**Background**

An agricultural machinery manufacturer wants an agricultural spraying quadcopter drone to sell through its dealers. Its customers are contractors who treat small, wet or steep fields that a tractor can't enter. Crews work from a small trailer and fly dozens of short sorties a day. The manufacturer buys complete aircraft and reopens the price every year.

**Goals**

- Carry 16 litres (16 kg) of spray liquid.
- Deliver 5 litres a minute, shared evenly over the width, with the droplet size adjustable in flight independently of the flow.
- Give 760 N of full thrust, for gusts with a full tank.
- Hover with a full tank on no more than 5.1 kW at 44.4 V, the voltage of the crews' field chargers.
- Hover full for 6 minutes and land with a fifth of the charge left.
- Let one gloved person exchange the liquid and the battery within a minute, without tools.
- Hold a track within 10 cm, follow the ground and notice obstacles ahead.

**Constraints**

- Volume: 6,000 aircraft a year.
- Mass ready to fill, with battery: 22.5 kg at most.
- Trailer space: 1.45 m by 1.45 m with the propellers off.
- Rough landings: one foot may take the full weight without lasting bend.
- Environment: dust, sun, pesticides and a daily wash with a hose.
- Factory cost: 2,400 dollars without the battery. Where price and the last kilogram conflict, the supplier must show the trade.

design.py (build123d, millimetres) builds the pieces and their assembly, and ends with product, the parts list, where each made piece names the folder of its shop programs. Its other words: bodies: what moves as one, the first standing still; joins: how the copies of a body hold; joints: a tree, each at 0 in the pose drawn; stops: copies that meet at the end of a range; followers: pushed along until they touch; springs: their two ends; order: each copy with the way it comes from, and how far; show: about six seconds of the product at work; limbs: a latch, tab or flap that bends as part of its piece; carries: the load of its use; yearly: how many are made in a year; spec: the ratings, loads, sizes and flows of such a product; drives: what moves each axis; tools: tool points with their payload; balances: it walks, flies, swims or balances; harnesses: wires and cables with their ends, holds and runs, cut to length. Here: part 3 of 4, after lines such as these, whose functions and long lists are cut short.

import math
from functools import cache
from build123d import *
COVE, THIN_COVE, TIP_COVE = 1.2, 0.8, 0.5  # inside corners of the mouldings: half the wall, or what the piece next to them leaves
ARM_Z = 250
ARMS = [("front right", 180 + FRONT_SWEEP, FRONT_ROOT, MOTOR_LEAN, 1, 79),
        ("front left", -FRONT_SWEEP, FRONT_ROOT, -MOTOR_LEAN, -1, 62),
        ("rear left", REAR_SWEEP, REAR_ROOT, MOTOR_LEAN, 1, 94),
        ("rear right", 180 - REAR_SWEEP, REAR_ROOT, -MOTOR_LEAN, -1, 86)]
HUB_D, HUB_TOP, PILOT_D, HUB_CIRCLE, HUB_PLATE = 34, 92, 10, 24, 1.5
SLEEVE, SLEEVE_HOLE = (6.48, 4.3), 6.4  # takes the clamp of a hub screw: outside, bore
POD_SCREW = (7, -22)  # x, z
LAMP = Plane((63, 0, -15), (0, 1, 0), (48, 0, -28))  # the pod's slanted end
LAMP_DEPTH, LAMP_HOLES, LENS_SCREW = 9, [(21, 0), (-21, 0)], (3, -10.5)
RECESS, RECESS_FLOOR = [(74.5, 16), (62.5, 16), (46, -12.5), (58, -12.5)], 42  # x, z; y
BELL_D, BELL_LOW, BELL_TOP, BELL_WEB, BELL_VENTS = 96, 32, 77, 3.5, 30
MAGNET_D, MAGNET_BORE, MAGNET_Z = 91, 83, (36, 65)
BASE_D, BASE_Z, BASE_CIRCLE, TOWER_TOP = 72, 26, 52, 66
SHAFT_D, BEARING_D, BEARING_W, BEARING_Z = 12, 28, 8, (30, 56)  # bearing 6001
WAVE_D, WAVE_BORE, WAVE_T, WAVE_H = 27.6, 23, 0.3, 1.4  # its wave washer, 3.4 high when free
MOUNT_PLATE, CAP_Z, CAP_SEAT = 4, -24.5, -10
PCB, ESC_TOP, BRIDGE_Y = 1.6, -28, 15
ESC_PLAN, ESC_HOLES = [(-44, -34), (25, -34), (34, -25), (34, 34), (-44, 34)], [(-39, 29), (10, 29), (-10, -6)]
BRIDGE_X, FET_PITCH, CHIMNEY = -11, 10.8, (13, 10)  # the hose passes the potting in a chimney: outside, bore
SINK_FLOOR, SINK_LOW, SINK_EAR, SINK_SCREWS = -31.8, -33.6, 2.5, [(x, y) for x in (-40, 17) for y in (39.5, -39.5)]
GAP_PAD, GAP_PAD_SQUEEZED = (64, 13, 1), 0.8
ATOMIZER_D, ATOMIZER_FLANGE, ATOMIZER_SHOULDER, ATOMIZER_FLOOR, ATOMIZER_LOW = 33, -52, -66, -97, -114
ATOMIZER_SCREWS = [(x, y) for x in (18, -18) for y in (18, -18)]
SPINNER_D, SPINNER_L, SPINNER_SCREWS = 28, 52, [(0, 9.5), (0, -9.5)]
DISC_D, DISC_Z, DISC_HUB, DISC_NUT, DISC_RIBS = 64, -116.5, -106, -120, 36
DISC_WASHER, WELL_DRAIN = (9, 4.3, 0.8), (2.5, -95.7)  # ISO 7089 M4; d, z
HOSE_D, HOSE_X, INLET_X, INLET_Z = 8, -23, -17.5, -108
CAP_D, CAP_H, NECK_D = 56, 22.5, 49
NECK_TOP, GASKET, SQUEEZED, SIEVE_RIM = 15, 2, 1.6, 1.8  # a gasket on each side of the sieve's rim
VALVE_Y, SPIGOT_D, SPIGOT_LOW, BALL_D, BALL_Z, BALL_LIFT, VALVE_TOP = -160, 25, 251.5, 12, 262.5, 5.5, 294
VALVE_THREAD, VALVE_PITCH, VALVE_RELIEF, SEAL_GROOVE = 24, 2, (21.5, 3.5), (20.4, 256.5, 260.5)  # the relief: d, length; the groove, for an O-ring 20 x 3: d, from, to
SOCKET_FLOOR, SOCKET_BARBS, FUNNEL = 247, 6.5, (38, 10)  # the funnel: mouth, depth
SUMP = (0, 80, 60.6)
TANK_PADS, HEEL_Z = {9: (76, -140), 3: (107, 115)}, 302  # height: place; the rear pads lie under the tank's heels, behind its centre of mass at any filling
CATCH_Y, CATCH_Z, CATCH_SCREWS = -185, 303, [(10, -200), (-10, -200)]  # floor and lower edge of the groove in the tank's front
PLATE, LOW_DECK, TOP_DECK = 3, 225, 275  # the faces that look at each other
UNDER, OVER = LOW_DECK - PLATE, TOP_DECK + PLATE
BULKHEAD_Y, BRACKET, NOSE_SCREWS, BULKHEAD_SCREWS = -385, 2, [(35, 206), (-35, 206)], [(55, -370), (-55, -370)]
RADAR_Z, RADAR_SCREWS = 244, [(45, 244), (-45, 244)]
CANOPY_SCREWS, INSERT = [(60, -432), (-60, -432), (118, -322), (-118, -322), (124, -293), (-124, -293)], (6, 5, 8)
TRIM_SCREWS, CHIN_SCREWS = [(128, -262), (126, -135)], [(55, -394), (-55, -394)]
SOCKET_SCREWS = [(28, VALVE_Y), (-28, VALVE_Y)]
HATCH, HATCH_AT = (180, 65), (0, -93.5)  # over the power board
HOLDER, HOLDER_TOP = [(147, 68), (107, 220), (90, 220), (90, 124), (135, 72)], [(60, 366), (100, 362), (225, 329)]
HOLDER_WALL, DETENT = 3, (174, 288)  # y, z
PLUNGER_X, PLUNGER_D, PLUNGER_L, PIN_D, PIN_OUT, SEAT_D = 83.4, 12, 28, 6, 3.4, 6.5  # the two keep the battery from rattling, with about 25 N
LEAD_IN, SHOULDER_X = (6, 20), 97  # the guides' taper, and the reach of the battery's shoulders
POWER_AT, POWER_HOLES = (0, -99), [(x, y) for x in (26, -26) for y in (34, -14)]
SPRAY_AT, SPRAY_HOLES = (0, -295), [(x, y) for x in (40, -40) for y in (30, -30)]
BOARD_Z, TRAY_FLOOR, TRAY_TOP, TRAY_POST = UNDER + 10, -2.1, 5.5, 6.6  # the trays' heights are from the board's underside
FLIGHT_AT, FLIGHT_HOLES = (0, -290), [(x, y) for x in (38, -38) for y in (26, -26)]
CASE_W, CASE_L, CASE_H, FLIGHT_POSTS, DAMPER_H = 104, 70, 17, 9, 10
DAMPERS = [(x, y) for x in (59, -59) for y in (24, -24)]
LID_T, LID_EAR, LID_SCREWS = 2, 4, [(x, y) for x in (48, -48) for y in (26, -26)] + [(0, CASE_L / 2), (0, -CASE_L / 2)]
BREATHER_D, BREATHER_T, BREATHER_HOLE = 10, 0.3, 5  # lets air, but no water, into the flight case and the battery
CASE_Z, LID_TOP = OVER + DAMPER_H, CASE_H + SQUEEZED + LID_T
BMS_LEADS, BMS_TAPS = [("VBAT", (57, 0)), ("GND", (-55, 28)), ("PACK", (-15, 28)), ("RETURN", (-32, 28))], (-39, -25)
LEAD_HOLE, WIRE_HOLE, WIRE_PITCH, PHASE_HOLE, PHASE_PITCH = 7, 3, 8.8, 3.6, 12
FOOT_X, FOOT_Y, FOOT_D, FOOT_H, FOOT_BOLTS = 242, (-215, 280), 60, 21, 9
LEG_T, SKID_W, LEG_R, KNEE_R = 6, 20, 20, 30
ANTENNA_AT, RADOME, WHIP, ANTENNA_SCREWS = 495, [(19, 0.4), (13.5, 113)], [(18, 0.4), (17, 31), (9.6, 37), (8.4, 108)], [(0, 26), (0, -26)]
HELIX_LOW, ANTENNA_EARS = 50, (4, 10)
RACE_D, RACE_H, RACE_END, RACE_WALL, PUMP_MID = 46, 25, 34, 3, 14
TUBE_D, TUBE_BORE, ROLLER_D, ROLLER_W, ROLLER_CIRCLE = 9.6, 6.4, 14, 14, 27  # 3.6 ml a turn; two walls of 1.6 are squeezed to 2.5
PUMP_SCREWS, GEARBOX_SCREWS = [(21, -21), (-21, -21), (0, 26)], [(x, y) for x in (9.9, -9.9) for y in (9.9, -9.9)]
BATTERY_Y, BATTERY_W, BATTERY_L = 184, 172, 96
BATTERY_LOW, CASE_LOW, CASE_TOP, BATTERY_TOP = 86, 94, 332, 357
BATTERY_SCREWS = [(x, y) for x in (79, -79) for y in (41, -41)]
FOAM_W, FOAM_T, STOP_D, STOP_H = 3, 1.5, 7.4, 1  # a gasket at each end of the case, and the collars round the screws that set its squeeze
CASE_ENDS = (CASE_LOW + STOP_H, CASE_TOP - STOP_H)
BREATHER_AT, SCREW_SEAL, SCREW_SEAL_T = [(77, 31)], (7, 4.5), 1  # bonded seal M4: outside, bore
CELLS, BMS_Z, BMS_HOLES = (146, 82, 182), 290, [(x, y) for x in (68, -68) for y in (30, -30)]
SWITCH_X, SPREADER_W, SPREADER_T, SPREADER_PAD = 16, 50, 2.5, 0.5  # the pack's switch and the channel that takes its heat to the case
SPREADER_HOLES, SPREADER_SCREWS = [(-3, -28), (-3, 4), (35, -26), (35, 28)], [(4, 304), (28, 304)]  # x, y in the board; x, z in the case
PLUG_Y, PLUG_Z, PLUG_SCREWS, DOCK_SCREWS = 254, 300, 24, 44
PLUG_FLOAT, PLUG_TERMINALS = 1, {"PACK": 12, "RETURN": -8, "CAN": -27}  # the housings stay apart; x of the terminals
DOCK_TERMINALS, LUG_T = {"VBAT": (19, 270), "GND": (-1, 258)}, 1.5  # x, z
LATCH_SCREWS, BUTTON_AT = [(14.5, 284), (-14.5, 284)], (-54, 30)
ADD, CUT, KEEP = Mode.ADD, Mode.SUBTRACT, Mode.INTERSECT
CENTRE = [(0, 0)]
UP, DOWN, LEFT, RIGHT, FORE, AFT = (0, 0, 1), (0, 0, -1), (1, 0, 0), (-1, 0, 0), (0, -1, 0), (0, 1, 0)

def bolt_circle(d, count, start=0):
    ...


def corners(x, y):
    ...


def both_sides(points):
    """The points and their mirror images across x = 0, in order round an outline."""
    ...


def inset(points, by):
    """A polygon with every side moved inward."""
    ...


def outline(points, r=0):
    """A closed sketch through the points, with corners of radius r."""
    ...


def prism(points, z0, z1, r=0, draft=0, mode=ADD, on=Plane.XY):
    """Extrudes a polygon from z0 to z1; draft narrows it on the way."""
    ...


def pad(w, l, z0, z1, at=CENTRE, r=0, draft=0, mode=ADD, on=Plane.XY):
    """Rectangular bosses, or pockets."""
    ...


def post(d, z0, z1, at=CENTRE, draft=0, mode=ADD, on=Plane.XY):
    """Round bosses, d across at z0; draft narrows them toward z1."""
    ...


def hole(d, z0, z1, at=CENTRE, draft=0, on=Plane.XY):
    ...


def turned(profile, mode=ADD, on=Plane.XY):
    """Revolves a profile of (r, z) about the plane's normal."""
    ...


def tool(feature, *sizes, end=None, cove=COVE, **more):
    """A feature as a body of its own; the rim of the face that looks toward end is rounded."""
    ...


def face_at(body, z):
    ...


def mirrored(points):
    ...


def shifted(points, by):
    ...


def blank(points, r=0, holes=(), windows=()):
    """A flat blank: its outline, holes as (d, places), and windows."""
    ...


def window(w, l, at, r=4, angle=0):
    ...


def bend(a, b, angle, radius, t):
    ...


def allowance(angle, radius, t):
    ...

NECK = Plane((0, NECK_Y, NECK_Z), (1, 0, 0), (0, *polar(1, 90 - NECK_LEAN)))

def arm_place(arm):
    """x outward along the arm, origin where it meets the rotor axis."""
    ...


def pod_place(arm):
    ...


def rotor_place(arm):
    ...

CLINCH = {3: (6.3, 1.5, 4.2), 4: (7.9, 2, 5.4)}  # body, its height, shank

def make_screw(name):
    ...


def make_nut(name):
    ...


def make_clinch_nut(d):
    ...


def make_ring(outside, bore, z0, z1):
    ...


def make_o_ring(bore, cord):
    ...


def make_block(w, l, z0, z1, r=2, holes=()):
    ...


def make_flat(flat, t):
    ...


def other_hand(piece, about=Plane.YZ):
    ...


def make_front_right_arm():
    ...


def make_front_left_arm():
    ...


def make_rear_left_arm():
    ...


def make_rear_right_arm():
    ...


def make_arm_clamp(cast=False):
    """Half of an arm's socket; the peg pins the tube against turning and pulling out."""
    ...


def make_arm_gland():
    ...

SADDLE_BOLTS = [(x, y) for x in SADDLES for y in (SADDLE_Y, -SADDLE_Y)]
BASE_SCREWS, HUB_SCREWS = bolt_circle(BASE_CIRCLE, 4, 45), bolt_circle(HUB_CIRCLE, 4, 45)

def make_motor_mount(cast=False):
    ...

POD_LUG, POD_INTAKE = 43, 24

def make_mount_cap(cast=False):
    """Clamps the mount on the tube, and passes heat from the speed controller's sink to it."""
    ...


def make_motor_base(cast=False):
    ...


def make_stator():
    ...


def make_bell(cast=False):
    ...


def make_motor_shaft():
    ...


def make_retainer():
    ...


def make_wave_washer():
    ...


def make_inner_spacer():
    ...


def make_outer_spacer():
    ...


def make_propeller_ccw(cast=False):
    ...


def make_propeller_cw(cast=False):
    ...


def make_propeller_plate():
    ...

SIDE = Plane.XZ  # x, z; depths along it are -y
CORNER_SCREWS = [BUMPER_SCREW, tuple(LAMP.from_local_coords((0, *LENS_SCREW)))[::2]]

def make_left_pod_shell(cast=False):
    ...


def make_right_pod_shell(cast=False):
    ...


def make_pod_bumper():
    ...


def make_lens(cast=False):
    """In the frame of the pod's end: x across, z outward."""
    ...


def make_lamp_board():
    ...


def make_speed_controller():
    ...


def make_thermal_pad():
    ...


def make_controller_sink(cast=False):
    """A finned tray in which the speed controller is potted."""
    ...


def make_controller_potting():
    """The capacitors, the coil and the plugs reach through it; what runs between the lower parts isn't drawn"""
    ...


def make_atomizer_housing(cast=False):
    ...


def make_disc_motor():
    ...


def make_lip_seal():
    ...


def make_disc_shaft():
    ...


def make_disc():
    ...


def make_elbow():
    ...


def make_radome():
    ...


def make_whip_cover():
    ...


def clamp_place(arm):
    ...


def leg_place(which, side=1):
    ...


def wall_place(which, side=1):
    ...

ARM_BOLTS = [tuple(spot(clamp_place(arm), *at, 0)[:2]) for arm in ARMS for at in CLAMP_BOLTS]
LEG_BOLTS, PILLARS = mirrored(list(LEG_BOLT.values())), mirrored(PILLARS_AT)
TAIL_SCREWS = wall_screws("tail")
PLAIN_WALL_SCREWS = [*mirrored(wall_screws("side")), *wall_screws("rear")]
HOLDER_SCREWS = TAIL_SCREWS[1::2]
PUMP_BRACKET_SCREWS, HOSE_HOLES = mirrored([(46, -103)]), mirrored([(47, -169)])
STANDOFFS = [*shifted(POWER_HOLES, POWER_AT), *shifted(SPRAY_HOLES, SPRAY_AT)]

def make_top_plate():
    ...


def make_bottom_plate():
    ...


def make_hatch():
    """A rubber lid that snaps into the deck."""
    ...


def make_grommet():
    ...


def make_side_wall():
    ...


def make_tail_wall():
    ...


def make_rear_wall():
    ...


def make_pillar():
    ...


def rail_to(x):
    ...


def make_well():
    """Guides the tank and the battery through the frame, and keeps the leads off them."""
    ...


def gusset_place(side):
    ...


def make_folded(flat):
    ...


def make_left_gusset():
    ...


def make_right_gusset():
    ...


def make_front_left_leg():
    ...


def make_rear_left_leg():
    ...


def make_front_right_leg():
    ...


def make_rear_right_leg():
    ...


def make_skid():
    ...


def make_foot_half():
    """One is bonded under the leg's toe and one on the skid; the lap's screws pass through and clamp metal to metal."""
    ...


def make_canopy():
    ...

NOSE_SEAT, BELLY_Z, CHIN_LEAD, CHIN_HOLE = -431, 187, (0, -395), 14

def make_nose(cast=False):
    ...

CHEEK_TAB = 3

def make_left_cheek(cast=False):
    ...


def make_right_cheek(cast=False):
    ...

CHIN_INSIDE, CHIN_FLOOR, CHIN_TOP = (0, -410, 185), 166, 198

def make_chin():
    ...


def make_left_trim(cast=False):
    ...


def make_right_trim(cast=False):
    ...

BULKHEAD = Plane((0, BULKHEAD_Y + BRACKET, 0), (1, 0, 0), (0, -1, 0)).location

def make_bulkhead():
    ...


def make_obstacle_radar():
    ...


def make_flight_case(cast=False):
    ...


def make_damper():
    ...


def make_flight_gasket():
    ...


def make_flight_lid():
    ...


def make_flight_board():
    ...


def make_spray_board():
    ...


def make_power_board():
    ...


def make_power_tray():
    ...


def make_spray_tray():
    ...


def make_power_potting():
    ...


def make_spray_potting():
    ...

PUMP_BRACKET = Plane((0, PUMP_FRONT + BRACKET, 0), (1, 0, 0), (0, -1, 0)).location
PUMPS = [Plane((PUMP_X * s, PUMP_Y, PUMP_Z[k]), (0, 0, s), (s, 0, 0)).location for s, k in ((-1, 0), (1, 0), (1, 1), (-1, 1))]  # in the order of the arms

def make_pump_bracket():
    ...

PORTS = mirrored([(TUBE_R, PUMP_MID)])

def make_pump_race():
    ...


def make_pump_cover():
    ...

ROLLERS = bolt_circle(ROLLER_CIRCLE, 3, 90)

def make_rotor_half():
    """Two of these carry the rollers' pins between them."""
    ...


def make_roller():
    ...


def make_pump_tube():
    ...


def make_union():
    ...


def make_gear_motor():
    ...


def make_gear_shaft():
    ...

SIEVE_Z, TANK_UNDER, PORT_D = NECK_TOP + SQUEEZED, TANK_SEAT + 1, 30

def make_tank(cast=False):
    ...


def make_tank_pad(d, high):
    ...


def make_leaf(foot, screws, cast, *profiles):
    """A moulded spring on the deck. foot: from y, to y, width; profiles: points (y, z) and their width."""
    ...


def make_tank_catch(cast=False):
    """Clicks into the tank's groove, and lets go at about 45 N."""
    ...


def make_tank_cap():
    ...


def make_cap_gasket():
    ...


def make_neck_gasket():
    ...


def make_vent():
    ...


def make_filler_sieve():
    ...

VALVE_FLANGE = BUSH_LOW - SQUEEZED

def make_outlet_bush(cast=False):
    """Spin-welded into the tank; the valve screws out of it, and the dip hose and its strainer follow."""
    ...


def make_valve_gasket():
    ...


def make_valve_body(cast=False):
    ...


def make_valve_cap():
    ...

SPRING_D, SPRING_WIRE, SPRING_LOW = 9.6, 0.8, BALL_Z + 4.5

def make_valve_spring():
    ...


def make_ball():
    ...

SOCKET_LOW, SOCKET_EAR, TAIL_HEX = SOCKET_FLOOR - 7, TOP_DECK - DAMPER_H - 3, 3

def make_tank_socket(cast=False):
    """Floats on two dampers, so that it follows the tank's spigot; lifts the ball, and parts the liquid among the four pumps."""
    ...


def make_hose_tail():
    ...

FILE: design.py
# ---------------------------------------------------------------- battery

PLUNGER_CORE, PLUNGER_PORT = 10, 13.2  # the moulded hole that is tapped, and the one through which the plunger is fitted and set
HOLDER_STEP = [(123, 130), (137, 134), (120, 200), (104, 196)]
HOLDER_COVES = [(120, 158, 344), (124, 113, 356), (108, 109, 296), (123, 92, 328)]  # the long corners under its roof and round the tank's seat


@cache
def holder_body(wall=0):
    low, (wide, long), side = OVER - bool(wall), LEAD_IN, HOLDER[2][0]
    with BuildPart() as rail:  # tapers toward its top, across and along
        plan = inset(rail_to(100), wall)
        shifts = [(0, 2), (0.4, 2), (1, 2), (1, -2), (0.4, -2), (0, -2)]
        taper = [(x + u * wide, y + v * wide) for (x, y), (u, v) in zip(inset(plan, 0.35), shifts)]
        loft([Plane.XY.offset(z) * outline(points, 1.5 if wall else 2) for z, points in ((low, plan), (CASE_TOP - long, inset(plan, 0.35)), (CASE_TOP, taper))], ruled=True)
    with BuildPart() as body:
        prism(inset(HOLDER, wall), low, 370, 1.5 if wall else 2, 0.6)
        add(rail.part)
        prism([(HOLDER_TOP[0][0], 270), *[(y, z - wall) for y, z in HOLDER_TOP], (HOLDER_TOP[-1][0], 270)], 0, 200, mode=KEEP, on=Plane.YZ)
        add(tool(prism, inset(HOLDER_STEP, wall), low, 299 - wall, 2, 2, end=UP if wall else None))
        floor = None if wall else DOWN
        add(tool(prism, inset([(70, 158), (SHOULDER_X + 3, 158), (SHOULDER_X + 3, 240), (70, 240)], -wall), CASE_TOP - wall, 370, 2 + wall, -0.6, end=floor), mode=CUT)  # seat of the battery's shoulder
        prism(inset([(side - wide, CASE_TOP - long + 2), (side + 2 * wide, CASE_TOP + 2 * long + 2), (70, CASE_TOP + 2 * long + 2)], -wall), -120, -160 - wall, mode=CUT, on=SIDE)  # lead-in
        x, y = TANK_PADS[3]
        add(tool(prism, inset([(60, 60), (x + 11.5, 60), (x + 11.5, y + 12), (60, y + 12)], -wall), HEEL_Z - 3 - wall, 370, 3 + wall, -2, end=floor), mode=CUT)  # seat of the tank's heel
        add(tool(pad, 50 + 2 * wall, 13.5 + 2 * wall, 370, DETENT[1] + (0 if wall else 8.5), [(80, DETENT[0])], 2 + wall, 0.6, end=floor), mode=CUT)  # leaves the plunger's boss
        if wall:
            hole(PLUNGER_D + 5.5, 80, 102, [DETENT], on=Plane.YZ)
            hole(PLUNGER_D + 2, 102, 105.5, [DETENT], on=Plane.YZ)
            fillet([min(body.edges(), key=lambda edge: (edge @ 0.5 - Vector(at)).length) for at in HOLDER_COVES], COVE)
    return body.part


def holder_notch(mode=ADD):
    post(9, OVER, OVER + 4, TAIL_SCREWS[2:3], 5, mode)  # over a screw of the tail wall


@cache
def make_left_battery_holder(cast=False):
    with BuildPart() as holder:
        add(holder_body())
        pad(18, 11, OVER, OVER + HOLDER_WALL, shifted(HOLDER_SCREWS, (-3.5, 0)), 4, 2)
        x, y = HOLDER[1]
        loft([Plane.XY.offset(z) * window(w, l, (x - 3.5, y - 2 + l / 2), 1) for z, w, l in ((OVER, 3.4, 18), (OVER + 20, 2.8, 2.2))], ruled=True)  # the tail flares into the deck
        add(holder_body(HOLDER_WALL), mode=CUT)
        holder_notch(CUT)
        hole(4.5, OVER, OVER + HOLDER_WALL, HOLDER_SCREWS)
        hole(PLUNGER_PORT, 140, 108, [DETENT], 0.6, Plane.YZ)
        if cast:
            hole(PLUNGER_CORE, 80, 105, [DETENT], 0.6, Plane.YZ)
        else:
            hole(PLUNGER_D, 80, 110, [DETENT], on=Plane.YZ)
    return holder.part


def make_right_battery_holder(cast=False):
    return other_hand(make_left_battery_holder(cast))


def make_plunger():
    with BuildPart() as plunger:
        post(PLUNGER_D, 0, PLUNGER_L)
        chamfer(plunger.edges().filter_by(GeomType.CIRCLE), 1.2)
        hole(PIN_D + 0.1, 0, 20)
        prism(bolt_circle(4.6, 6), PLUNGER_L, PLUNGER_L - 4, mode=CUT)
    return plunger.part


def make_plunger_nose():
    with BuildPart() as nose:
        post(PIN_D, PIN_D / 2 - PIN_OUT, 8)
        with Locations((0, 0, PIN_D / 2 - PIN_OUT)):
            Sphere(PIN_D / 2)
    return nose.part


FLUTE_X, SEAT_Y = BATTERY_W / 2 - 4, DETENT[0] - BATTERY_Y


def battery_plan(by=0):
    """Four corner columns, with a fluted panel between them on each side."""
    x, y = BATTERY_W / 2, BATTERY_L / 2
    quarter = [(x - 24, y - 2), (x - 20, y), (x - 5, y), (x, y - 5), (x, y - 21), (FLUTE_X, y - 25)]
    return inset(both_sides([(u, -v) for u, v in quarter] + quarter[::-1]), by)


def battery_section():
    with BuildSketch(mode=Mode.PRIVATE) as section:
        add(outline(battery_plan(), 2))
        add(outline(battery_plan(2.2), 1), mode=CUT)
        with Locations(*mirrored([(FLUTE_X - 3.5, SEAT_Y)])):  # ribs behind the detents' seats
            RectangleRounded(4, 11, 0.6)
        with Locations(*BATTERY_SCREWS):
            Circle(5.2)
            Circle(1.8, mode=CUT)
    return section.face()


def make_battery_case():
    with BuildPart() as case:
        extrude(Pos(0, 0, CASE_ENDS[0]) * battery_section(), CASE_ENDS[1] - CASE_ENDS[0], dir=(0, 0, 1))
        for s in (1, -1):  # seats for the detents
            turned([(0, 0), (SEAT_D / 2, 0), (1.5, SEAT_D / 2 - 1.5), (1.5, 2.5), (0, 3.4)], CUT, Plane((s * FLUTE_X, SEAT_Y, DETENT[1]), z_dir=(-s, 0, 0)))
        hole(4.5, -BATTERY_L, BATTERY_L, SPREADER_SCREWS, on=SIDE)
    return case.part


def battery_gasket_blank():
    walls, (x, y) = [(u, -v) for u, v in battery_plan(FOAM_W)[:6]], [v - STOP_D / 2 - 2 for v in BATTERY_SCREWS[0]]
    quarter = [*walls[:2], (x, walls[1][1]), (x, y), (walls[4][0], y), *walls[4:]]  # round a collar
    return blank(battery_plan(), 2, [(STOP_D, BATTERY_SCREWS)], [outline(both_sides([(u, -v) for u, v in quarter] + quarter[::-1]), 1)])


def make_battery_gasket():
    return make_flat(battery_gasket_blank(), FOAM_T)  # self-adhesive closed-cell EPDM


def make_battery_base():
    with BuildPart() as base:
        prism(battery_plan(), CASE_LOW, BATTERY_LOW, 2, 1)
        prism(battery_plan(2.6), BATTERY_LOW, CASE_LOW - 3, 1, 1, CUT)
        pad(2, BATTERY_L - 7, CASE_LOW - 3, BATTERY_LOW, [(x, 0) for x in (-50, -25, 0, 25, 50)], draft=1)  # ribbed below
        pad(BATTERY_W - 11, 2, CASE_LOW - 3, BATTERY_LOW, draft=1)
        pad(4, 13, CASE_LOW - 3, BATTERY_LOW, mirrored([(FLUTE_X - 3.5, SEAT_Y)]), draft=1)
        for s in (1, -1):  # ramps that push the plungers back
            prism([(s * FLUTE_X, CASE_LOW - 0.5), (s * FLUTE_X, BATTERY_LOW), (s * (FLUTE_X - 3.5), BATTERY_LOW)], -SEAT_Y - 4.5, 4.5 - SEAT_Y, mode=CUT, on=SIDE)
        hole(9, BATTERY_LOW, CASE_LOW - 3, BATTERY_SCREWS, 1)
        post(STOP_D, CASE_LOW, CASE_ENDS[0], BATTERY_SCREWS, 2)
        hole(4.5, BATTERY_LOW, CASE_ENDS[0], BATTERY_SCREWS)
        hole(BREATHER_HOLE, CASE_LOW - 3, CASE_LOW, BREATHER_AT)
    return base.part


PLUG_AT, GRIP_Y, GRIP_W, GRIP_T = PLUG_Y - BATTERY_Y, 4, 20, 5.5
GRIP_SCREWS, HOOD, HOOD_FLOOR = mirrored([(61.5, GRIP_Y)]), (78, PLUG_AT + 16.5), 2  # the hood over the plug: width, end
HOOD_PLAN = both_sides([(HOOD[0] / 2 - 1.6, y) for y in (BATTERY_L / 2 - 7, HOOD[1] - 1.6)])  # its floor
POCKET, POCKET_AT = (112, 52, 28), [(0, -12)]  # a gloved hand goes in ahead of the grip, through a slot of 32


def finger_pocket(wall=0, mode=ADD):
    add(tool(pad, POCKET[0] + 2 * wall, POCKET[1] + 2 * wall, BATTERY_TOP, BATTERY_TOP - POCKET[2] - wall, POCKET_AT, 6 + wall, 2, end=DOWN, cove=COVE + wall), mode=mode)


@cache
def battery_head_room():
    walls, (x, y) = [(u, -v) for u, v in battery_plan(2.5)[:6]], [v - 6.8 for v in BATTERY_SCREWS[0]]
    quarter = [*walls[:2], (x, walls[1][1]), (x, y), (walls[4][0], y), *walls[4:]]  # round a screw's well
    hood = [(HOOD[0] / 2 - 2.5, v) for v in (walls[0][1], HOOD[1] - 2.5)]
    with BuildPart() as room:
        prism(both_sides([(u, -v) for u, v in quarter] + quarter[::-1] + hood), CASE_TOP, BATTERY_TOP - 2.5, 3, 1)
        finger_pocket(2.5, CUT)
        fillet(face_at(room, BATTERY_TOP - 2.5).edges(), COVE)
        hole(8, BATTERY_TOP, BATTERY_TOP - 16, GRIP_SCREWS, 1)
    return room.part


def hood_rebate(mode=ADD):
    prism(inset(HOOD_PLAN, -0.1), CASE_TOP, CASE_TOP + HOOD_FLOOR, 2.5, 1, mode)  # the hood's floor lies flush with the rim, so that the gasket is pressed all round


def make_battery_head():
    with BuildPart() as head:
        prism(battery_plan(), CASE_TOP, BATTERY_TOP, 2, 1)
        pad(HOOD[0], 53, CASE_TOP, BATTERY_TOP, [(0, HOOD[1] - 26.5)], 4, 1)
        pad(44, 9, CASE_TOP, CASE_TOP + 3, [(0, HOOD[1])], 1, 1)  # lip for the latch
        pad(18, 44, CASE_TOP, CASE_TOP + 3, mirrored([(SHOULDER_X - 9, 0)]), 2, 1)  # shoulders, on which the pack hangs between the holders
        fillet(head.edges(Select.NEW).group_by(Axis.Z)[-1], COVE)
        for s, y in corners(1, 16):
            loft([Plane.XY.offset(z) * window(l, w, (s * (FLUTE_X - 2 + l / 2), y), 0.5) for z, l, w in ((CASE_TOP + 3, 15, 2), (CASE_TOP + 12, 2.2, 1.6))], ruled=True)
        finger_pocket(2.5)
        add(battery_head_room(), mode=CUT)
        hood_rebate(CUT)
        finger_pocket(mode=CUT)
        hole(16.2, BATTERY_TOP, BATTERY_TOP - 3, [BUTTON_AT])
        hole(9.4, BATTERY_TOP, CASE_TOP + 3, BATTERY_SCREWS, 1)
        post(STOP_D, CASE_TOP, CASE_ENDS[1], BATTERY_SCREWS, 2)
        hole(4.5, CASE_ENDS[1], CASE_TOP + 3, BATTERY_SCREWS)
        hole(3.4, BATTERY_TOP, BATTERY_TOP - 14, GRIP_SCREWS, 0.5)
        hole(4.5, BATTERY_TOP, BATTERY_TOP - 3, mirrored([(PLUG_SCREWS, PLUG_AT)]))
    return head.part


def hood_floor_blank():
    return blank(HOOD_PLAN, 2.5, windows=[window(70.2, 24.2, (0, PLUG_AT), 2)])


def make_hood_floor():
    return make_flat(hood_floor_blank(), HOOD_FLOOR)  # shuts the hood round the plug


def make_button_body():
    with BuildPart() as body:
        turned([(0, -26), (7, -26), (7, -15), (8, -15), (8, 0), (9, 0), (9, 1.2), (8.2, 2), (7.2, 2), (7.2, 1.75), (6.1, 1.75), (6.1, -3.1), (0, -3.1)])
        pad(0.5, 2.8, -26, -33, CENTRE + bolt_circle(8, 4))
    return body.part


def make_button_nut():
    with BuildPart() as nut:
        prism(bolt_circle(18 / math.cos(math.pi / 6), 6), 0, -3)
        hole(16, 0, -3)
    return nut.part


LATCH_Y, LATCH_Z = BATTERY_Y + HOOD[1] + 5, CASE_TOP + 3.3  # its face, and the underside of its hook

def make_battery_latch(cast=False):
    """Hooks over the battery's lip; the pack pushes it aside on its way in, and a thumb on the lever frees it."""
    root = OVER - LATCH_Z
    hook = [(0, root), (3.9, root), (3.9, root + 3.5), (2.8, root + 6), (2.8, 2.6), (-0.4, 2.6), (3.2, 8.4), (0.6, 9.2), (-4.5, 1.2), (-4.5, 0), (0, 0)]
    lever = [(0.4, 6.1), (14, 14), (12.7, 16.2), (0.2, 8.2)]  # narrower, so that a driver reaches the screws
    return make_leaf((LATCH_Y + 1, LATCH_Y + 15, 44), LATCH_SCREWS, cast, (shifted(hook, (LATCH_Y, LATCH_Z)), 36), (shifted(lever, (LATCH_Y, LATCH_Z)), 18))


def make_battery_grip():
    with BuildPart() as grip:
        pad(136, GRIP_W, 0, GRIP_T, r=6, draft=8)
        hole(4.6, GRIP_T, 0, shifted(GRIP_SCREWS, (0, -GRIP_Y)), 0.5)
    return grip.part


def make_battery_bumper():
    """A corner guard; the origin is the case's corner, and it is its own mirror image about the diagonal."""
    with BuildPart() as bumper:
        prism([(-19, 2), (-4, 2), (2, -4), (2, -19), (-1.5, -19), (-1.5, -5.5), (-5.5, -1.5), (-19, -1.5)], -2, 0)
        prism([(-19, 2), (-4, 2), (2, -4), (2, -19), (0, -19), (0, -5), (-5, 0), (-19, 0)], 0, 30)
        chamfer([e for e in bumper.edges().group_by(Axis.Z)[-1] if e.length < 2.1], 7)
    return bumper.part


def bumper_places():
    for z, up in ((BATTERY_LOW, 1), (BATTERY_TOP, -1)):
        for k, (x, y) in enumerate(corners(BATTERY_W / 2, BATTERY_L / 2)):
            yield Pos(x, y + BATTERY_Y, z) * Rot(0, 0, 90 * k) * (Location() if up > 0 else Location((0, 0, 0), (1, 1, 0), 180))


CELL_TOP = CASE_LOW + CELLS[2]


def make_cell_frame():
    """Sits on the cells, steadies them in the case, and carries the management board."""
    with BuildPart() as frame:
        pad(*CELLS[:2], CELL_TOP, CELL_TOP + 2.5, r=6, draft=2)
        pad(100, BATTERY_L - 9, CELL_TOP, CELL_TOP + 2.5, r=2, draft=2)
        pad(2 * FLUTE_X - 5, 16, CELL_TOP, CELL_TOP + 2.5, [(0, 10)], 2, 2)
        pad(126, 75, CELL_TOP + 2.5, CELL_TOP, r=4, draft=2, mode=CUT)
        post(7, CELL_TOP + 2, BMS_Z, BMS_HOLES, 1)
        hole(2.4, BMS_Z, CELL_TOP + 2, BMS_HOLES, 0.5)
    return frame.part


def make_battery_board():
    notch = [(BMS_TAPS[0] + x, y) for x, y in ((-19, -38), (-17, -30), (17, -30), (19, -38))]  # for the cell taps
    return make_flat(blank([*notch, (73, -38), (73, 38), (-73, 38), (-73, -38)], 2, [(3.2, BMS_HOLES + SPREADER_HOLES), (LEAD_HOLE, [at for _, at in BMS_LEADS])]), PCB)


SPREADER_Z, CASE_INSIDE = BMS_Z - 0.8 * SPREADER_PAD - SPREADER_T, BATTERY_L / 2 - 4.2


def spreader_flat():
    """A channel under the switch, screwed to the case's front and rear walls."""
    t, wrap, web = SPREADER_T, allowance(90, SPREADER_T, SPREADER_T), CASE_INSIDE - 2 * SPREADER_T
    on_flange = lambda z: web + wrap + z - SPREADER_Z - 2 * t
    x0, x1 = SWITCH_X - SPREADER_W / 2, SWITCH_X + SPREADER_W / 2
    holes = [(CLINCH[3][2], SPREADER_HOLES), (CLINCH[4][2], [(x, s * on_flange(z)) for x, z in SPREADER_SCREWS for s in (1, -1)])]
    flat = blank(shifted(corners(SPREADER_W / 2, on_flange(SPREADER_SCREWS[0][1] + 9)), (SWITCH_X, 0)), 3, holes)
    return flat, t, [bend((x0, s * (web + wrap / 2)), (x1, s * (web + wrap / 2)), 90, t, t) for s in (1, -1)], (SWITCH_X, 0)


def make_heat_spreader():
    return make_folded(spreader_flat())


def make_spreader_pad():
    return make_flat(blank(shifted(corners(SPREADER_W / 2 + 0.5, 37.5), (SWITCH_X, 0)), 1, [(3.2, SPREADER_HOLES)]), SPREADER_PAD)


BLADES = [(x, 0) for x in (-25, -15, -5, 5, 15, 25)]


def make_battery_plug():
    with BuildPart() as plug:
        pad(70, 24, PLUG_Z + PLUG_FLOAT, BATTERY_TOP - 2.5, r=2)
        pad(2, 14, PLUG_Z, PLUG_Z + 19, BLADES, mode=CUT)
        hole(4, BATTERY_TOP - 2.5, BATTERY_TOP - 11.5, mirrored([(PLUG_SCREWS, 0)]))
    return plug.part


def make_battery_dock():
    with BuildPart() as dock:
        pad(100, 26, OVER, PLUG_Z, r=4)
        pad(2, 14, PLUG_Z, PLUG_Z + 18, BLADES)
        for x, z in DOCK_TERMINALS.values():
            prism([(-30, -9), (x + 10, -9), (x + 10, 9), (-30, 9)], OVER, z, 2)
        for x, z in DOCK_TERMINALS.values():
            hole(6, z, z + 11, [(x, 0)])
        hole(4, OVER, OVER + 9, mirrored([(DOCK_SCREWS, 0)]))
    return dock.part


# ---------------------------------------------------------------- assembly

PODS, ROTORS, CLAMPS = [pod_place(a) for a in ARMS], [rotor_place(a) for a in ARMS], [clamp_place(a) for a in ARMS]
FLIP = Rot(180, 0, 0)
GLANDS = [place * Rot(turn, 0, 0) for place, turn in zip(CLAMPS, (0, 180, 180, 0))]
MASTS = [arm_place(a) * Pos(-ANTENNA_AT, 0, 0) for a in ARMS[2:]]
FEET = [Pos(x, y, FOOT_H / 2) * Rot(0, 0, 180 * (y > 0)) for x in (FOOT_X, -FOOT_X) for y in FOOT_Y]
FLIGHT, BATTERY, VALVE, FILLER, DOCK = Pos(*FLIGHT_AT, CASE_Z), Pos(0, BATTERY_Y, 0), Pos(0, VALVE_Y, 0), NECK.location, Pos(0, PLUG_Y, 0)
PLUNGERS = [Plane((s * PLUNGER_X, *DETENT), z_dir=(s, 0, 0)).location for s in (1, -1)]
HERE = [Location()]
GROUND_RADAR_Y = -410
TAILS = [(x * SOCKET_BARBS, y * SOCKET_BARBS) for x, y in ((-1, -1), (1, -1), (1, 1), (-1, 1))]  # in the order of the arms
BUTTON = BATTERY * Pos(*BUTTON_AT, BATTERY_TOP)
SCREWS = {"Motor screw": "ISO4762 M4x12", "Pinch screw": "ISO4762 M4x20", "Retainer screw": "ISO7380 M5x12", "Propeller screw": "ISO7380 M4x25", "Controller screw": "ISO7380 M3x8", "Sink screw": "ISO7380 M3x6", "Pod screw": "ISO7380 M3x10",
          "Corner screw": "TAPPING 2.9x9.5", "Lamp screw": "TAPPING 2.2x6.5", "Atomizer screw": "TAPPING 2.9x9.5", "Disc motor screw": "ISO7380 M3x8", "Antenna screw": "TAPPING 2.9x13", "Arm bolt": "ISO4762 M5x65",
          "Leg bolt": "ISO7380 M5x16", "Pillar bolt": "ISO4762 M5x70", "Foot screw": "ISO7380 M4x12", "Wall screw": "TAPPING 4.2x16", "Canopy screw": "ISO7380 M5x12", "Deck screw": "ISO7380 M4x8",
          "Nose screw": "ISO4762 M4x55", "Chin screw": "TAPPING 2.9x9.5", "Board screw": "ISO7380 M3x6", "Lid screw": "ISO7380 M3x10", "Tray screw": "ISO7380 M3x10", "Socket screw": "ISO7380 M3x6", "Gearbox screw": "ISO10642 M3x8", "Pump screw": "ISO4762 M3x35",
          "Battery screw": "TAPPING 4.2x16", "Battery board screw": "TAPPING 2.9x9.5", "Connector screw": "ISO7380 M4x10", "Terminal screw": "ISO7380 M6x10", "Latch screw": "ISO7380 M4x10",
          "Spreader screw": "ISO7380 M3x8", "Case screw": "ISO7380 M4x8", "Front arm bolt": "ISO4762 M5x70"}


def at(places, points, z, turn=Location()):
    return [place * Pos(x, y, z) * turn for place in places for x, y in points]


def facing(places, points, direction):
    return [place * Plane(point, z_dir=direction).location for place in places for point in points]


def copies(piece, places):
    return [place * piece for place in places]


def screws(name, places):
    return copies(make_screw(SCREWS[name]), places)


if __name__ == "__main__":
    lamps = [pod * LAMP.location for pod in PODS]
    bearings = [Pos(0, 0, z) for z in BEARING_Z]
    foot_bolts = [(0, FOOT_BOLTS), (0, -FOOT_BOLTS)]
    plug_seals = at([DOCK], mirrored([(PLUG_SCREWS, 0)]), BATTERY_TOP)
    case_seals = [p for s in (1, -1) for p in facing([BATTERY], [(x, s * (BATTERY_L / 2 - 2), z) for x, z in SPREADER_SCREWS], (0, s, 0))]
    assembly = Compound(children=[
        Pos(0, 0, UNDER) * make_bottom_plate(),  # Bottom plate-1
        *copies(make_grommet(), at(HERE, HOSE_HOLES, UNDER)),  # Hose grommet
        Pos(0, 0, TOP_DECK) * make_top_plate(),  # Top plate-1
        Pos(*HATCH_AT, OVER) * make_hatch(),  # Hatch-1
        *copies(make_arm_clamp(), [place * turn for place in CLAMPS for turn in (FLIP, Location())]),  # Arm clamp
        *screws("Front arm bolt", at(HERE, ARM_BOLTS[:8], OVER)),  # Front arm bolt
        *screws("Arm bolt", at(HERE, ARM_BOLTS[8:], OVER)),  # Arm bolt
        *copies(make_nut("ISO7040 M5"), at(HERE, ARM_BOLTS[8:], UNDER, FLIP) + at(HERE, ARM_BOLTS[:8] + LEG_BOLTS + PILLARS, UNDER - LEG_T, FLIP)),  # Frame nut
        *copies(make_side_wall(), [wall_place("side", s) for s in (1, -1)]),  # Side wall
        *copies(make_tail_wall(), [wall_place("tail", s) for s in (1, -1)]),  # Tail wall
        wall_place("rear") * make_rear_wall(),  # Rear wall-1
        Pos(0, 0, ARM_Z) * make_well(),  # Well-1
        gusset_place(1) * make_left_gusset(),  # Left gusset-1
        gusset_place(-1) * make_right_gusset(),  # Right gusset-1
        *screws("Wall screw", at(HERE, PLAIN_WALL_SCREWS, UNDER, FLIP) + at(HERE, mirrored(TAIL_SCREWS), UNDER - PLATE, FLIP)),  # Wall screw
        *screws("Wall screw", at(HERE, PLAIN_WALL_SCREWS + mirrored(TAIL_SCREWS[::2]), OVER) + at(HERE, mirrored(HOLDER_SCREWS), OVER + HOLDER_WALL)),  # Wall screw
        *copies(make_pillar(), at(HERE, PILLARS, 0)),  # Pillar
        *screws("Pillar bolt", at(HERE, PILLARS, OVER)),  # Pillar bolt
        leg_place("front") * make_front_left_leg(),  # Front left leg-1
        leg_place("front", -1) * make_front_right_leg(),  # Front right leg-1
        leg_place("rear") * make_rear_left_leg(),  # Rear left leg-1
        leg_place("rear", -1) * make_rear_right_leg(),  # Rear right leg-1
        *screws("Leg bolt", at(HERE, LEG_BOLTS, LOW_DECK)),  # Leg bolt
        *copies(make_skid(), at(HERE, mirrored([(FOOT_X, 0)]), FOOT_H / 2)),  # Skid
        *copies(make_foot_half(), [foot * turn for turn in (Location(), FLIP) for foot in FEET]),  # Foot half
        *screws("Foot screw", at(FEET, foot_bolts, -LEG_T, FLIP)),  # Foot screw
        arm_place(ARMS[0]) * make_front_right_arm(),  # Front right arm-1
        arm_place(ARMS[1]) * make_front_left_arm(),  # Front left arm-1
        arm_place(ARMS[2]) * make_rear_left_arm(),  # Rear left arm-1
        arm_place(ARMS[3]) * make_rear_right_arm(),  # Rear right arm-1
        *copies(make_arm_gland(), GLANDS),  # Arm gland
        *copies(make_motor_mount(), PODS),  # Motor mount
        *copies(make_mount_cap(), PODS),  # Mount cap
        *screws("Pinch screw", at(PODS, SADDLE_BOLTS, CAP_SEAT, FLIP)),  # Pinch screw
        *copies(make_motor_base(), PODS),  # Motor base
        *screws("Motor screw", at(PODS, BASE_SCREWS, BASE_Z - MOUNT_PLATE, FLIP)),  # Motor screw
        *copies(make_stator(), PODS),  # Stator
        *copies(make_ring(BEARING_D, 17.6, 0, BEARING_W), [pod * b for pod in PODS for b in bearings]),  # Bearing outer ring
        *copies(make_ring(17.1, SHAFT_D, 0, BEARING_W), [pod * b for pod in PODS for b in bearings]),  # Bearing inner ring
        *copies(make_wave_washer(), at(PODS, CENTRE, BEARING_Z[0] - WAVE_H)),  # Wave washer
        *copies(make_outer_spacer(), PODS),  # Outer spacer
        *copies(make_inner_spacer(), PODS),  # Inner spacer
        *copies(make_bell(), ROTORS),  # Bell
        *copies(make_ring(MAGNET_D, MAGNET_BORE, *MAGNET_Z), ROTORS),  # Magnet ring
        *copies(make_motor_shaft(), ROTORS),  # Motor shaft
        *copies(make_retainer(), at(ROTORS, CENTRE, BEARING_Z[0] - 2.5)),  # Retainer
        *screws("Retainer screw", at(ROTORS, CENTRE, BEARING_Z[0] - 2.5, FLIP)),  # Retainer screw
        *copies(make_propeller_ccw(), ROTORS[::2]),  # Propeller CCW
        *copies(make_propeller_cw(), ROTORS[1::2]),  # Propeller CW
        *copies(make_ring(*SLEEVE, 0, HUB_TOP - BELL_TOP), at(ROTORS, HUB_SCREWS, BELL_TOP)),  # Hub sleeve
        *copies(make_propeller_plate(), at(ROTORS, CENTRE, HUB_TOP)),  # Propeller plate
        *screws("Propeller screw", at(ROTORS, HUB_SCREWS, HUB_TOP + HUB_PLATE)),  # Propeller screw
        *copies(make_speed_controller(), at(PODS, CENTRE, ESC_TOP - PCB)),  # Speed controller
        *copies(make_controller_sink(), PODS),  # Controller sink
        *copies(make_thermal_pad(), at(PODS, [(BRIDGE_X, BRIDGE_Y)], ESC_TOP - PCB - GAP_PAD_SQUEEZED)),  # Thermal pad
        *screws("Sink screw", at(PODS, ESC_HOLES, ESC_TOP)),  # Sink screw
        *copies(make_controller_potting(), PODS),  # Controller potting
        *screws("Controller screw", at(PODS, SINK_SCREWS, CAP_Z - SINK_EAR, FLIP)),  # Controller screw
        *copies(make_left_pod_shell(), PODS),  # Left pod shell
        *copies(make_right_pod_shell(), PODS),  # Right pod shell
        *screws("Pod screw", [p for s in (1, -1) for p in facing(PODS, [(POD_SCREW[0], s * (POD_LUG + 3), POD_SCREW[1])], (0, s, 0))]),  # Pod screw
        *screws("Corner screw", [p for s in (1, -1) for p in facing(PODS, [(x, s * RECESS_FLOOR, z) for x, z in CORNER_SCREWS], (0, s, 0))]),  # Corner screw
        *copies(make_pod_bumper(), PODS),  # Pod bumper
        *copies(make_lens(), lamps),  # Lens
        *copies(make_lamp_board(), at(lamps, CENTRE, -LAMP_DEPTH - PCB)),  # Lamp board
        *screws("Lamp screw", at(lamps, LAMP_HOLES, -LAMP_DEPTH - PCB, FLIP)),  # Lamp screw
        *copies(make_atomizer_housing(), PODS),  # Atomizer housing
        *screws("Atomizer screw", at(PODS, ATOMIZER_SCREWS, ATOMIZER_FLANGE, FLIP)),  # Atomizer screw
        *copies(make_disc_motor(), PODS),  # Disc motor
        *copies(make_disc_shaft(), PODS),  # Disc motor shaft
        *copies(make_ring(7, 3.2, 0, 0.5), at(PODS, SPINNER_SCREWS, ATOMIZER_FLOOR - 3, FLIP)),  # Sealing washer
        *screws("Disc motor screw", at(PODS, SPINNER_SCREWS, ATOMIZER_FLOOR - 3.5, FLIP)),  # Disc motor screw
        *copies(make_lip_seal(), at(PODS, CENTRE, ATOMIZER_FLOOR)),  # Shaft seal
        *copies(make_disc(), PODS),  # Disc
        *copies(make_ring(*DISC_WASHER[:2], 0, DISC_WASHER[2]), [pod * Pos(0, 0, z) for pod in PODS for z in (DISC_HUB - DISC_WASHER[2], DISC_NUT)]),  # Disc washer
        *copies(make_nut("DIN1587 M4"), at(PODS, CENTRE, DISC_NUT, FLIP)),  # Disc nut
        *copies(make_elbow(), PODS),  # Elbow
        *copies(make_radome(), MASTS),  # Radome
        *copies(make_whip_cover(), [mast * FLIP for mast in MASTS]),  # Whip cover
        *copies(make_ring(22, 0, HELIX_LOW, RADOME[-1][1] - 2), MASTS),  # RTK antenna
        *copies(make_ring(12, 0, HELIX_LOW, WHIP[-1][1] - 2), [mast * FLIP for mast in MASTS]),  # Radio antenna
        *screws("Antenna screw", at(MASTS, ANTENNA_SCREWS, ANTENNA_EARS[0])),  # Antenna screw
        Location() * make_canopy(),  # Canopy-1
        *copies(make_ring(*INSERT[:2], 0, -INSERT[2]), at(HERE, CANOPY_SCREWS, OVER, FLIP)),  # Canopy insert
        *screws("Canopy screw", at(HERE, CANOPY_SCREWS[:2], TOP_DECK, FLIP) + at(HERE, CANOPY_SCREWS[2:], TOP_DECK - CHEEK_TAB, FLIP)),  # Canopy screw
        Location() * make_nose(),  # Nose-1
        *screws("Nose screw", facing(HERE, [(x, NOSE_SEAT, z) for x, z in NOSE_SCREWS], (0, -1, 0))),  # Nose screw
        Location() * make_chin(),  # Chin-1
        *screws("Chin screw", at(HERE, CHIN_SCREWS, BELLY_Z)),  # Chin screw
        Pos(0, GROUND_RADAR_Y, 0) * make_block(80, 20, CHIN_FLOOR, CHIN_FLOOR + 10, 3),  # Ground radar-1
        Location() * make_left_cheek(),  # Left cheek-1
        Location() * make_right_cheek(),  # Right cheek-1
        Location() * make_left_trim(),  # Left trim-1
        Location() * make_right_trim(),  # Right trim-1
        BULKHEAD * make_bulkhead(),  # Bulkhead-1
        Location() * make_obstacle_radar(),  # Obstacle radar-1
        *copies(make_clinch_nut(4), at(HERE, PUMP_BRACKET_SCREWS, LOW_DECK) + at(HERE, mirrored(TRIM_SCREWS), TOP_DECK, FLIP) + at(HERE, BULKHEAD_SCREWS, TOP_DECK - BRACKET, FLIP)),  # Deck nut
        *copies(make_clinch_nut(4), facing(HERE, [(x, BULKHEAD_Y + BRACKET, z) for x, z in NOSE_SCREWS], (0, 1, 0))),  # Deck nut
        *screws("Deck screw", at(HERE, PUMP_BRACKET_SCREWS, UNDER - BRACKET, FLIP) + at(HERE, mirrored(TRIM_SCREWS), OVER + 2.5) + at(HERE, BULKHEAD_SCREWS, OVER)),  # Deck screw
        *screws("Deck screw", facing(HERE, [(x, BULKHEAD_Y + BRACKET, z) for x, z in RADAR_SCREWS], (0, 1, 0))),  # Deck screw
        Pos(*POWER_AT, BOARD_Z) * make_power_board(),  # Power board-1
        Pos(*SPRAY_AT, BOARD_Z) * make_spray_board(),  # Spray board-1
        Pos(*POWER_AT, BOARD_Z) * make_power_tray(),  # Power tray-1
        Pos(*SPRAY_AT, BOARD_Z) * make_spray_tray(),  # Spray tray-1
        Pos(*POWER_AT, BOARD_Z) * make_power_potting(),  # Power potting-1
        Pos(*SPRAY_AT, BOARD_Z) * make_spray_potting(),  # Spray potting-1
        *screws("Tray screw", at(HERE, STANDOFFS, BOARD_Z + TRAY_TOP)),  # Tray screw
        *copies(make_ring(4.2, 3, 0, BOARD_Z - UNDER), at(HERE, STANDOFFS, UNDER)),  # Standoff
        FLIGHT * make_flight_case(),  # Flight case-1
        FLIGHT * Pos(0, 0, FLIGHT_POSTS) * make_flight_board(),  # Flight board-1
        FLIGHT * Pos(0, 0, CASE_H) * make_flight_gasket(),  # Flight gasket-1
        FLIGHT * Pos(0, 0, CASE_H + SQUEEZED) * make_flight_lid(),  # Flight lid-1
        *copies(make_damper(), at([FLIGHT], DAMPERS, -DAMPER_H) + at(HERE, SOCKET_SCREWS, TOP_DECK, FLIP)),  # Damper
        *copies(make_nut("ISO10511 M3"), at([FLIGHT], DAMPERS, -DAMPER_H - PLATE, FLIP) + at(HERE, SOCKET_SCREWS, OVER)),  # Damper nut
        *screws("Board screw", at([FLIGHT], FLIGHT_HOLES, FLIGHT_POSTS + PCB) + at([FLIGHT], DAMPERS, 3)),  # Board screw
        *screws("Lid screw", at([FLIGHT], LID_SCREWS, LID_TOP)),  # Lid screw
        *copies(make_ring(BREATHER_D, 0, 0, BREATHER_T), at([FLIGHT], CENTRE, LID_TOP) + at([BATTERY], BREATHER_AT, CASE_LOW - 3, FLIP)),  # Breather
        PUMP_BRACKET * make_pump_bracket(),  # Pump bracket-1
        *copies(make_clinch_nut(3), at(PUMPS, PUMP_SCREWS, -BRACKET, FLIP)),  # Pump nut
        *copies(make_pump_race(), PUMPS),  # Pump race
        *copies(make_pump_cover(), PUMPS),  # Pump cover
        *copies(make_gear_motor(), PUMPS),  # Pump motor
        *copies(make_gear_shaft(), PUMPS),  # Pump motor shaft
        *screws("Gearbox screw", at(PUMPS, GEARBOX_SCREWS, RACE_WALL)),  # Gearbox screw
        *copies(make_rotor_half(), [pump * Pos(0, 0, PUMP_MID) * Rot(0, turn, 0) for pump in PUMPS for turn in (180, 0)]),  # Rotor half
        *copies(make_roller(), at(PUMPS, ROLLERS, PUMP_MID)),  # Roller
        *copies(make_ring(4, 0, 0, 20), at(PUMPS, ROLLERS, PUMP_MID - 10)),  # Roller pin
        *copies(make_pump_tube(), PUMPS),  # Pump tube
        *copies(make_union(), facing(PUMPS, [(x, RACE_END - 1.45, z) for x, z in PORTS], (0, 1, 0))),  # Union
        *screws("Pump screw", at(PUMPS, PUMP_SCREWS, RACE_H + 2.5)),  # Pump screw
        VALVE * make_tank_socket(),  # Tank socket-1
        *copies(make_hose_tail(), at([VALVE], TAILS, SOCKET_LOW, FLIP)),  # Hose tail
        VALVE * Pos(0, 0, sum(SEAL_GROOVE[1:]) / 2) * make_o_ring(20, 3),  # Socket seal-1
        *screws("Socket screw", at(HERE, SOCKET_SCREWS, SOCKET_EAR, FLIP)),  # Socket screw
        *copies(make_tank_pad(16, 9), at(HERE, mirrored([TANK_PADS[9]]), OVER, FLIP)),  # Front tank pad
        *copies(make_tank_pad(10, 3), at(HERE, mirrored([TANK_PADS[3]]), HEEL_Z - 3, FLIP)),  # Rear tank pad
        Location() * make_tank_catch(),  # Tank catch-1
        Location() * make_battery_latch(),  # Battery latch-1
        *screws("Latch screw", at(HERE, CATCH_SCREWS + LATCH_SCREWS, OVER + 3)),  # Latch screw
        *copies(make_clinch_nut(4), at(HERE, CATCH_SCREWS + LATCH_SCREWS, TOP_DECK, FLIP)),  # Latch nut
        Location() * make_tank(),  # Tank-1
        FILLER * make_tank_cap(),  # Tank cap-1
        FILLER * Pos(0, 0, CAP_H - 2.5 - GASKET) * make_cap_gasket(),  # Cap gasket-1
        FILLER * Pos(0, 0, SIEVE_Z - GASKET) * make_neck_gasket(),  # Neck gasket-1
        FILLER * make_vent(),  # Vent-1
        FILLER * make_filler_sieve(),  # Filler sieve-1
        VALVE * make_valve_body(),  # Valve body-1
        VALVE * make_outlet_bush(),  # Outlet bush-1
        VALVE * Pos(0, 0, VALVE_FLANGE) * make_valve_gasket(),  # Valve gasket-1
        VALVE * make_valve_cap(),  # Valve cap-1
        VALVE * Pos(0, 0, BALL_Z) * make_ball(),  # Valve ball-1
        VALVE * Pos(0, 0, SPRING_LOW) * make_valve_spring(),  # Valve spring-1
        Pos(*SUMP) * make_ring(20, 0, 0, 20),  # Strainer-1
        Location() * make_left_battery_holder(),  # Left battery holder-1
        Location() * make_right_battery_holder(),  # Right battery holder-1
        *copies(make_plunger(), PLUNGERS),  # Plunger
        *copies(make_plunger_nose(), PLUNGERS),  # Plunger nose
        DOCK * make_battery_dock(),  # Battery socket-1
        DOCK * make_battery_plug(),  # Battery plug-1
        *screws("Terminal screw", facing([DOCK], [(x, 0, z - LUG_T) for x, z in DOCK_TERMINALS.values()], (0, 0, -1))),  # Terminal screw
        *screws("Connector screw", at([DOCK], mirrored([(DOCK_SCREWS, 0)]), TOP_DECK, FLIP) + at(plug_seals, CENTRE, SCREW_SEAL_T)),  # Connector screw
        BATTERY * make_battery_case(),  # Battery case-1
        BATTERY * make_battery_base(),  # Battery base-1
        BATTERY * make_battery_head(),  # Battery head-1
        *copies(make_battery_gasket(), [BATTERY * Pos(0, 0, z) for z in (CASE_LOW, CASE_TOP - FOAM_T)]),  # Battery gasket
        BATTERY * Pos(0, 0, CASE_TOP) * make_hood_floor(),  # Hood floor-1
        BUTTON * make_button_body(),  # Power switch-1
        BUTTON * make_ring(12, 0, -0.5, 2.3),  # Power button-1
        BUTTON * Pos(0, 0, -2.5) * make_button_nut(),  # Power switch nut-1
        BATTERY * Pos(0, GRIP_Y, BATTERY_TOP) * make_battery_grip(),  # Battery grip-1
        *screws("Battery screw", at([BATTERY], BATTERY_SCREWS, CASE_LOW - 3, FLIP) + at([BATTERY], BATTERY_SCREWS, CASE_TOP + 3) + at([BATTERY], GRIP_SCREWS, BATTERY_TOP + GRIP_T)),  # Battery screw
        *copies(make_battery_bumper(), bumper_places()),  # Battery bumper
        BATTERY * make_block(*CELLS[:2], CASE_LOW, CELL_TOP, 6),  # Cells-1
        BATTERY * make_cell_frame(),  # Cell frame-1
        BATTERY * Pos(0, 0, BMS_Z) * make_battery_board(),  # Battery board-1
        *screws("Battery board screw", at([BATTERY], BMS_HOLES, BMS_Z + PCB)),  # Battery board screw
        BATTERY * Pos(0, 0, SPREADER_Z) * make_heat_spreader(),  # Heat spreader-1
        BATTERY * Pos(0, 0, SPREADER_Z + SPREADER_T) * make_spreader_pad(),  # Spreader pad-1
        *copies(make_clinch_nut(3), at([BATTERY], SPREADER_HOLES, SPREADER_Z, FLIP)),  # Spreader nut
        *screws("Spreader screw", at([BATTERY], SPREADER_HOLES, BMS_Z + PCB)),  # Spreader screw
        *copies(make_clinch_nut(4), [p for s in (1, -1) for p in facing([BATTERY], [(x, s * (CASE_INSIDE - SPREADER_T), z) for x, z in SPREADER_SCREWS], (0, -s, 0))]),  # Case nut
        *screws("Case screw", at(case_seals, CENTRE, SCREW_SEAL_T)),  # Case screw
        *copies(make_ring(*SCREW_SEAL, 0, SCREW_SEAL_T), case_seals + plug_seals),  # Bonded washer
    ])


# ---------------------------------------------------------------- product

RED, BLACK, PALE = "#e01f2a plastic", "#262628 plastic", "#cfd0d2 plastic"
BLACK_PAINT, SHEET, DIE_CAST, NYLON = "#262628 paint", "aluminium 5052-H32", "aluminium A380", "PA6-GF30"
MADE = [(SHEET, "aluminium", "Heat spreader"), (SHEET, BLACK_PAINT, "Left gusset, Right gusset, Bulkhead, Pump bracket, Flight lid, Propeller plate"),
        ("aluminium 6061-T6", BLACK_PAINT, "Bottom plate, Top plate, Front left leg, Front right leg, Rear left leg, Rear right leg"),
        ("aluminium 7075-T6", BLACK_PAINT, "Front right arm, Front left arm, Rear left arm, Rear right arm"), ("aluminium 6061-T6", "#55565a paint", "Skid"), ("aluminium 6061-T6", BLACK_PAINT, "Pillar"),
        ("aluminium 6061-T6", "aluminium", "Inner spacer, Outer spacer"), ("aluminium 6063-T6", "aluminium", "Battery case"),
        (DIE_CAST, BLACK_PAINT, "Arm clamp, Motor mount, Mount cap, Motor base, Flight case"), (DIE_CAST, "#e01f2a paint", "Bell"), (DIE_CAST, "aluminium", "Controller sink"),
        ("stainless steel 420", "stainless steel", "Motor shaft"), ("stainless steel 304", "stainless steel", "Retainer, Valve spring"),
        (NYLON, BLACK, "Side wall, Tail wall, Rear wall, Well, Propeller CCW, Propeller CW, Atomizer housing, Pump race, Pump cover, Left battery holder, Right battery holder, Battery grip"),
        ("PC-ABS", RED, "Canopy, Left cheek, Right cheek, Left pod shell, Right pod shell"), ("ASA", BLACK, "Nose, Chin, Left trim, Right trim, Pod bumper, Radome, Whip cover"),
        ("PC", "#f2f2f0 plastic", "Lens"), ("acetal (POM)", BLACK, "Disc, Rotor half, Roller, Union, Tank catch, Battery latch"), ("HDPE", PALE, "Tank, Outlet bush, Valve body, Valve cap"), ("PP", PALE, "Tank cap, Filler sieve, Tank socket"),
        ("PC-ABS V0", PALE, "Battery base, Battery head, Cell frame"), ("PC-ABS V0", BLACK, "Power tray, Spray tray"), ("PC", PALE, "Hood floor"),
        ("rubber EPDM", "black rubber", "Foot half, Arm gland, Battery bumper, Hatch, Flight gasket"), ("rubber FKM", "black rubber", "Cap gasket, Neck gasket, Valve gasket"), ("foam", "black rubber", "Battery gasket"),
        ("FR4", "green plastic", "Speed controller, Lamp board, Power board, Spray board, Flight board, Battery board")]


def thread(d, start, end, male=False):
    return {"male": male, "d": d, "pitch": {3: 0.5, 4: 0.7, 5: 0.8, 6: 1, 12: 1.75, 16: 1, VALVE_THREAD: VALVE_PITCH}[d], "from": list(start), "to": list(end)}


def tapped(d, points, z0, z1):
    return [thread(d, (x, y, z0), (x, y, z1)) for x, y in points]

def unit(name, material, finish, grams, **more):
    return {"bought": name, "material": material, "finish": finish, "grams": grams, **more}


LIFT_MOTOR = "frameless brushless outrunner motor 8225, 85 KV, 44 V, 1.7 kW, 3.7 kW peak"
DISC_MOTOR = "sealed brushless motor 2852, 400 KV, 44 V, 90 W, stainless bearings"
PUMP_MOTOR = "brushless planetary gear motor 36 mm, 14:1, 44 V, 35 W, 400 rpm, 0.6 N m, with driver and Hall speed output"
CONNECTOR, PLUNGER = "floating six-blade battery connector, 60 V, 150 A, 350 A peak, with two data contacts and M6 terminals", "spring plunger M12 x 28, acetal pin, socket, stainless, 6 to 16 N"
PUSH_BUTTON = "sealed stainless push button 16 mm, momentary, IP67, with a 12 V light ring"
BOUGHT = {
    # Screws in metal go in with thread-locker; only the retainers' is among the joins
    **{name: {"bought": size, "finish": "stainless steel"} for name, size in SCREWS.items()},
    **{name: {"bought": size} for name, size in {"Frame nut": "ISO7040 M5", "Damper nut": "ISO10511 M3", "Deck nut": "CLINCH M4", "Pump nut": "CLINCH M3", "Standoff": "STANDOFF M3x10", "Canopy insert": "INSERT M5x8",
                                                 "Bearing outer ring": "BEARING 6001", "Bearing inner ring": "BEARING 6001", "Roller pin": "ISO2338 4x20", "Front tank pad": "FOOT 16x9", "Rear tank pad": "FOOT 10x3",
                                                 "Latch nut": "CLINCH M4", "Case nut": "CLINCH M4", "Spreader nut": "CLINCH M3"}.items()},
    "Propeller screw": {"bought": SCREWS["Propeller screw"], "finish": "blackened steel", "material": "stainless steel 316"},
    "Disc nut": {"bought": "DIN1587 M4", "finish": "blackened steel", "material": "stainless steel 316"},
    "Shaft seal": unit("rotary shaft lip seal 5 x 9 x 2", "rubber FKM", "black rubber", 0.2),
    "Sealing washer": {"bought": "NYLON M3"},
    "Bonded washer": unit("bonded sealing washer for M4, 4.5 x 7 x 1, with an FKM lip", "stainless steel 316", "stainless steel", 0.15),
    "Breather": unit("self-adhesive ePTFE breather membrane on a polyester backing, 10 x 0.3, IP67, 0.7 l/min at 70 mbar", "PET", PALE, 0.03),
    "Hose grommet": unit("push-in rubber grommet for a 20 mm hole, 20 x 15, 3 mm panel", "rubber", "black rubber", 2.2, flexible=True),
    "Socket seal": {"bought": "ORING 20x3", "material": "rubber FKM"},
    "Valve ball": unit("stainless steel 316 precision ball 12 mm, grade 100", "stainless steel 316", "stainless steel", 7),
    "Wave washer": unit("wave spring washer for bearing 6001, 27.6 x 23 x 0.3, 40 N", "spring steel", "steel", 0.4, flexible=True),
    "Stator": unit(LIFT_MOTOR, "electrical steel and copper", "copper", 466),
    "Magnet ring": unit(LIFT_MOTOR, "steel and NdFeB", "steel", 190),
    "Disc motor": unit(DISC_MOTOR, "aluminium", BLACK_PAINT, 115, threads=tapped(3, SPINNER_SCREWS, ATOMIZER_FLOOR, ATOMIZER_FLOOR + 6)),
    "Disc motor shaft": unit(DISC_MOTOR, "stainless steel", "stainless steel", 8, threads=[thread(4, (0, 0, DISC_NUT + 2), (0, 0, DISC_NUT - 4), True)]),
    "Pump motor": unit(PUMP_MOTOR, "steel", BLACK_PAINT, 240, threads=tapped(3, GEARBOX_SCREWS, 0, -7)),
    "Pump motor shaft": unit(PUMP_MOTOR, "stainless steel", "stainless steel", 13),
    "Pump tube": unit("peristaltic pump tube 6.4 x 9.6", "silicone", "#e8dfb8 plastic", 6, tube=TUBE_D, flexible=True),
    "Elbow": unit("hose elbow M5, for 8 mm hose", "stainless steel 316", "blackened steel", 4, threads=[thread(5, (INLET_X, 0, INLET_Z), (INLET_X + 6, 0, INLET_Z), True)]),
    "Hose tail": unit("barbed hose tail M6, for 8 mm hose, with thread sealant", "stainless steel 316", "stainless steel", 3, threads=[thread(6, (0, 0, 0), (0, 0, -6.5), True)]),
    "Disc washer": {"bought": "ISO7089 M4", "finish": "stainless steel", "material": "stainless steel 316"},
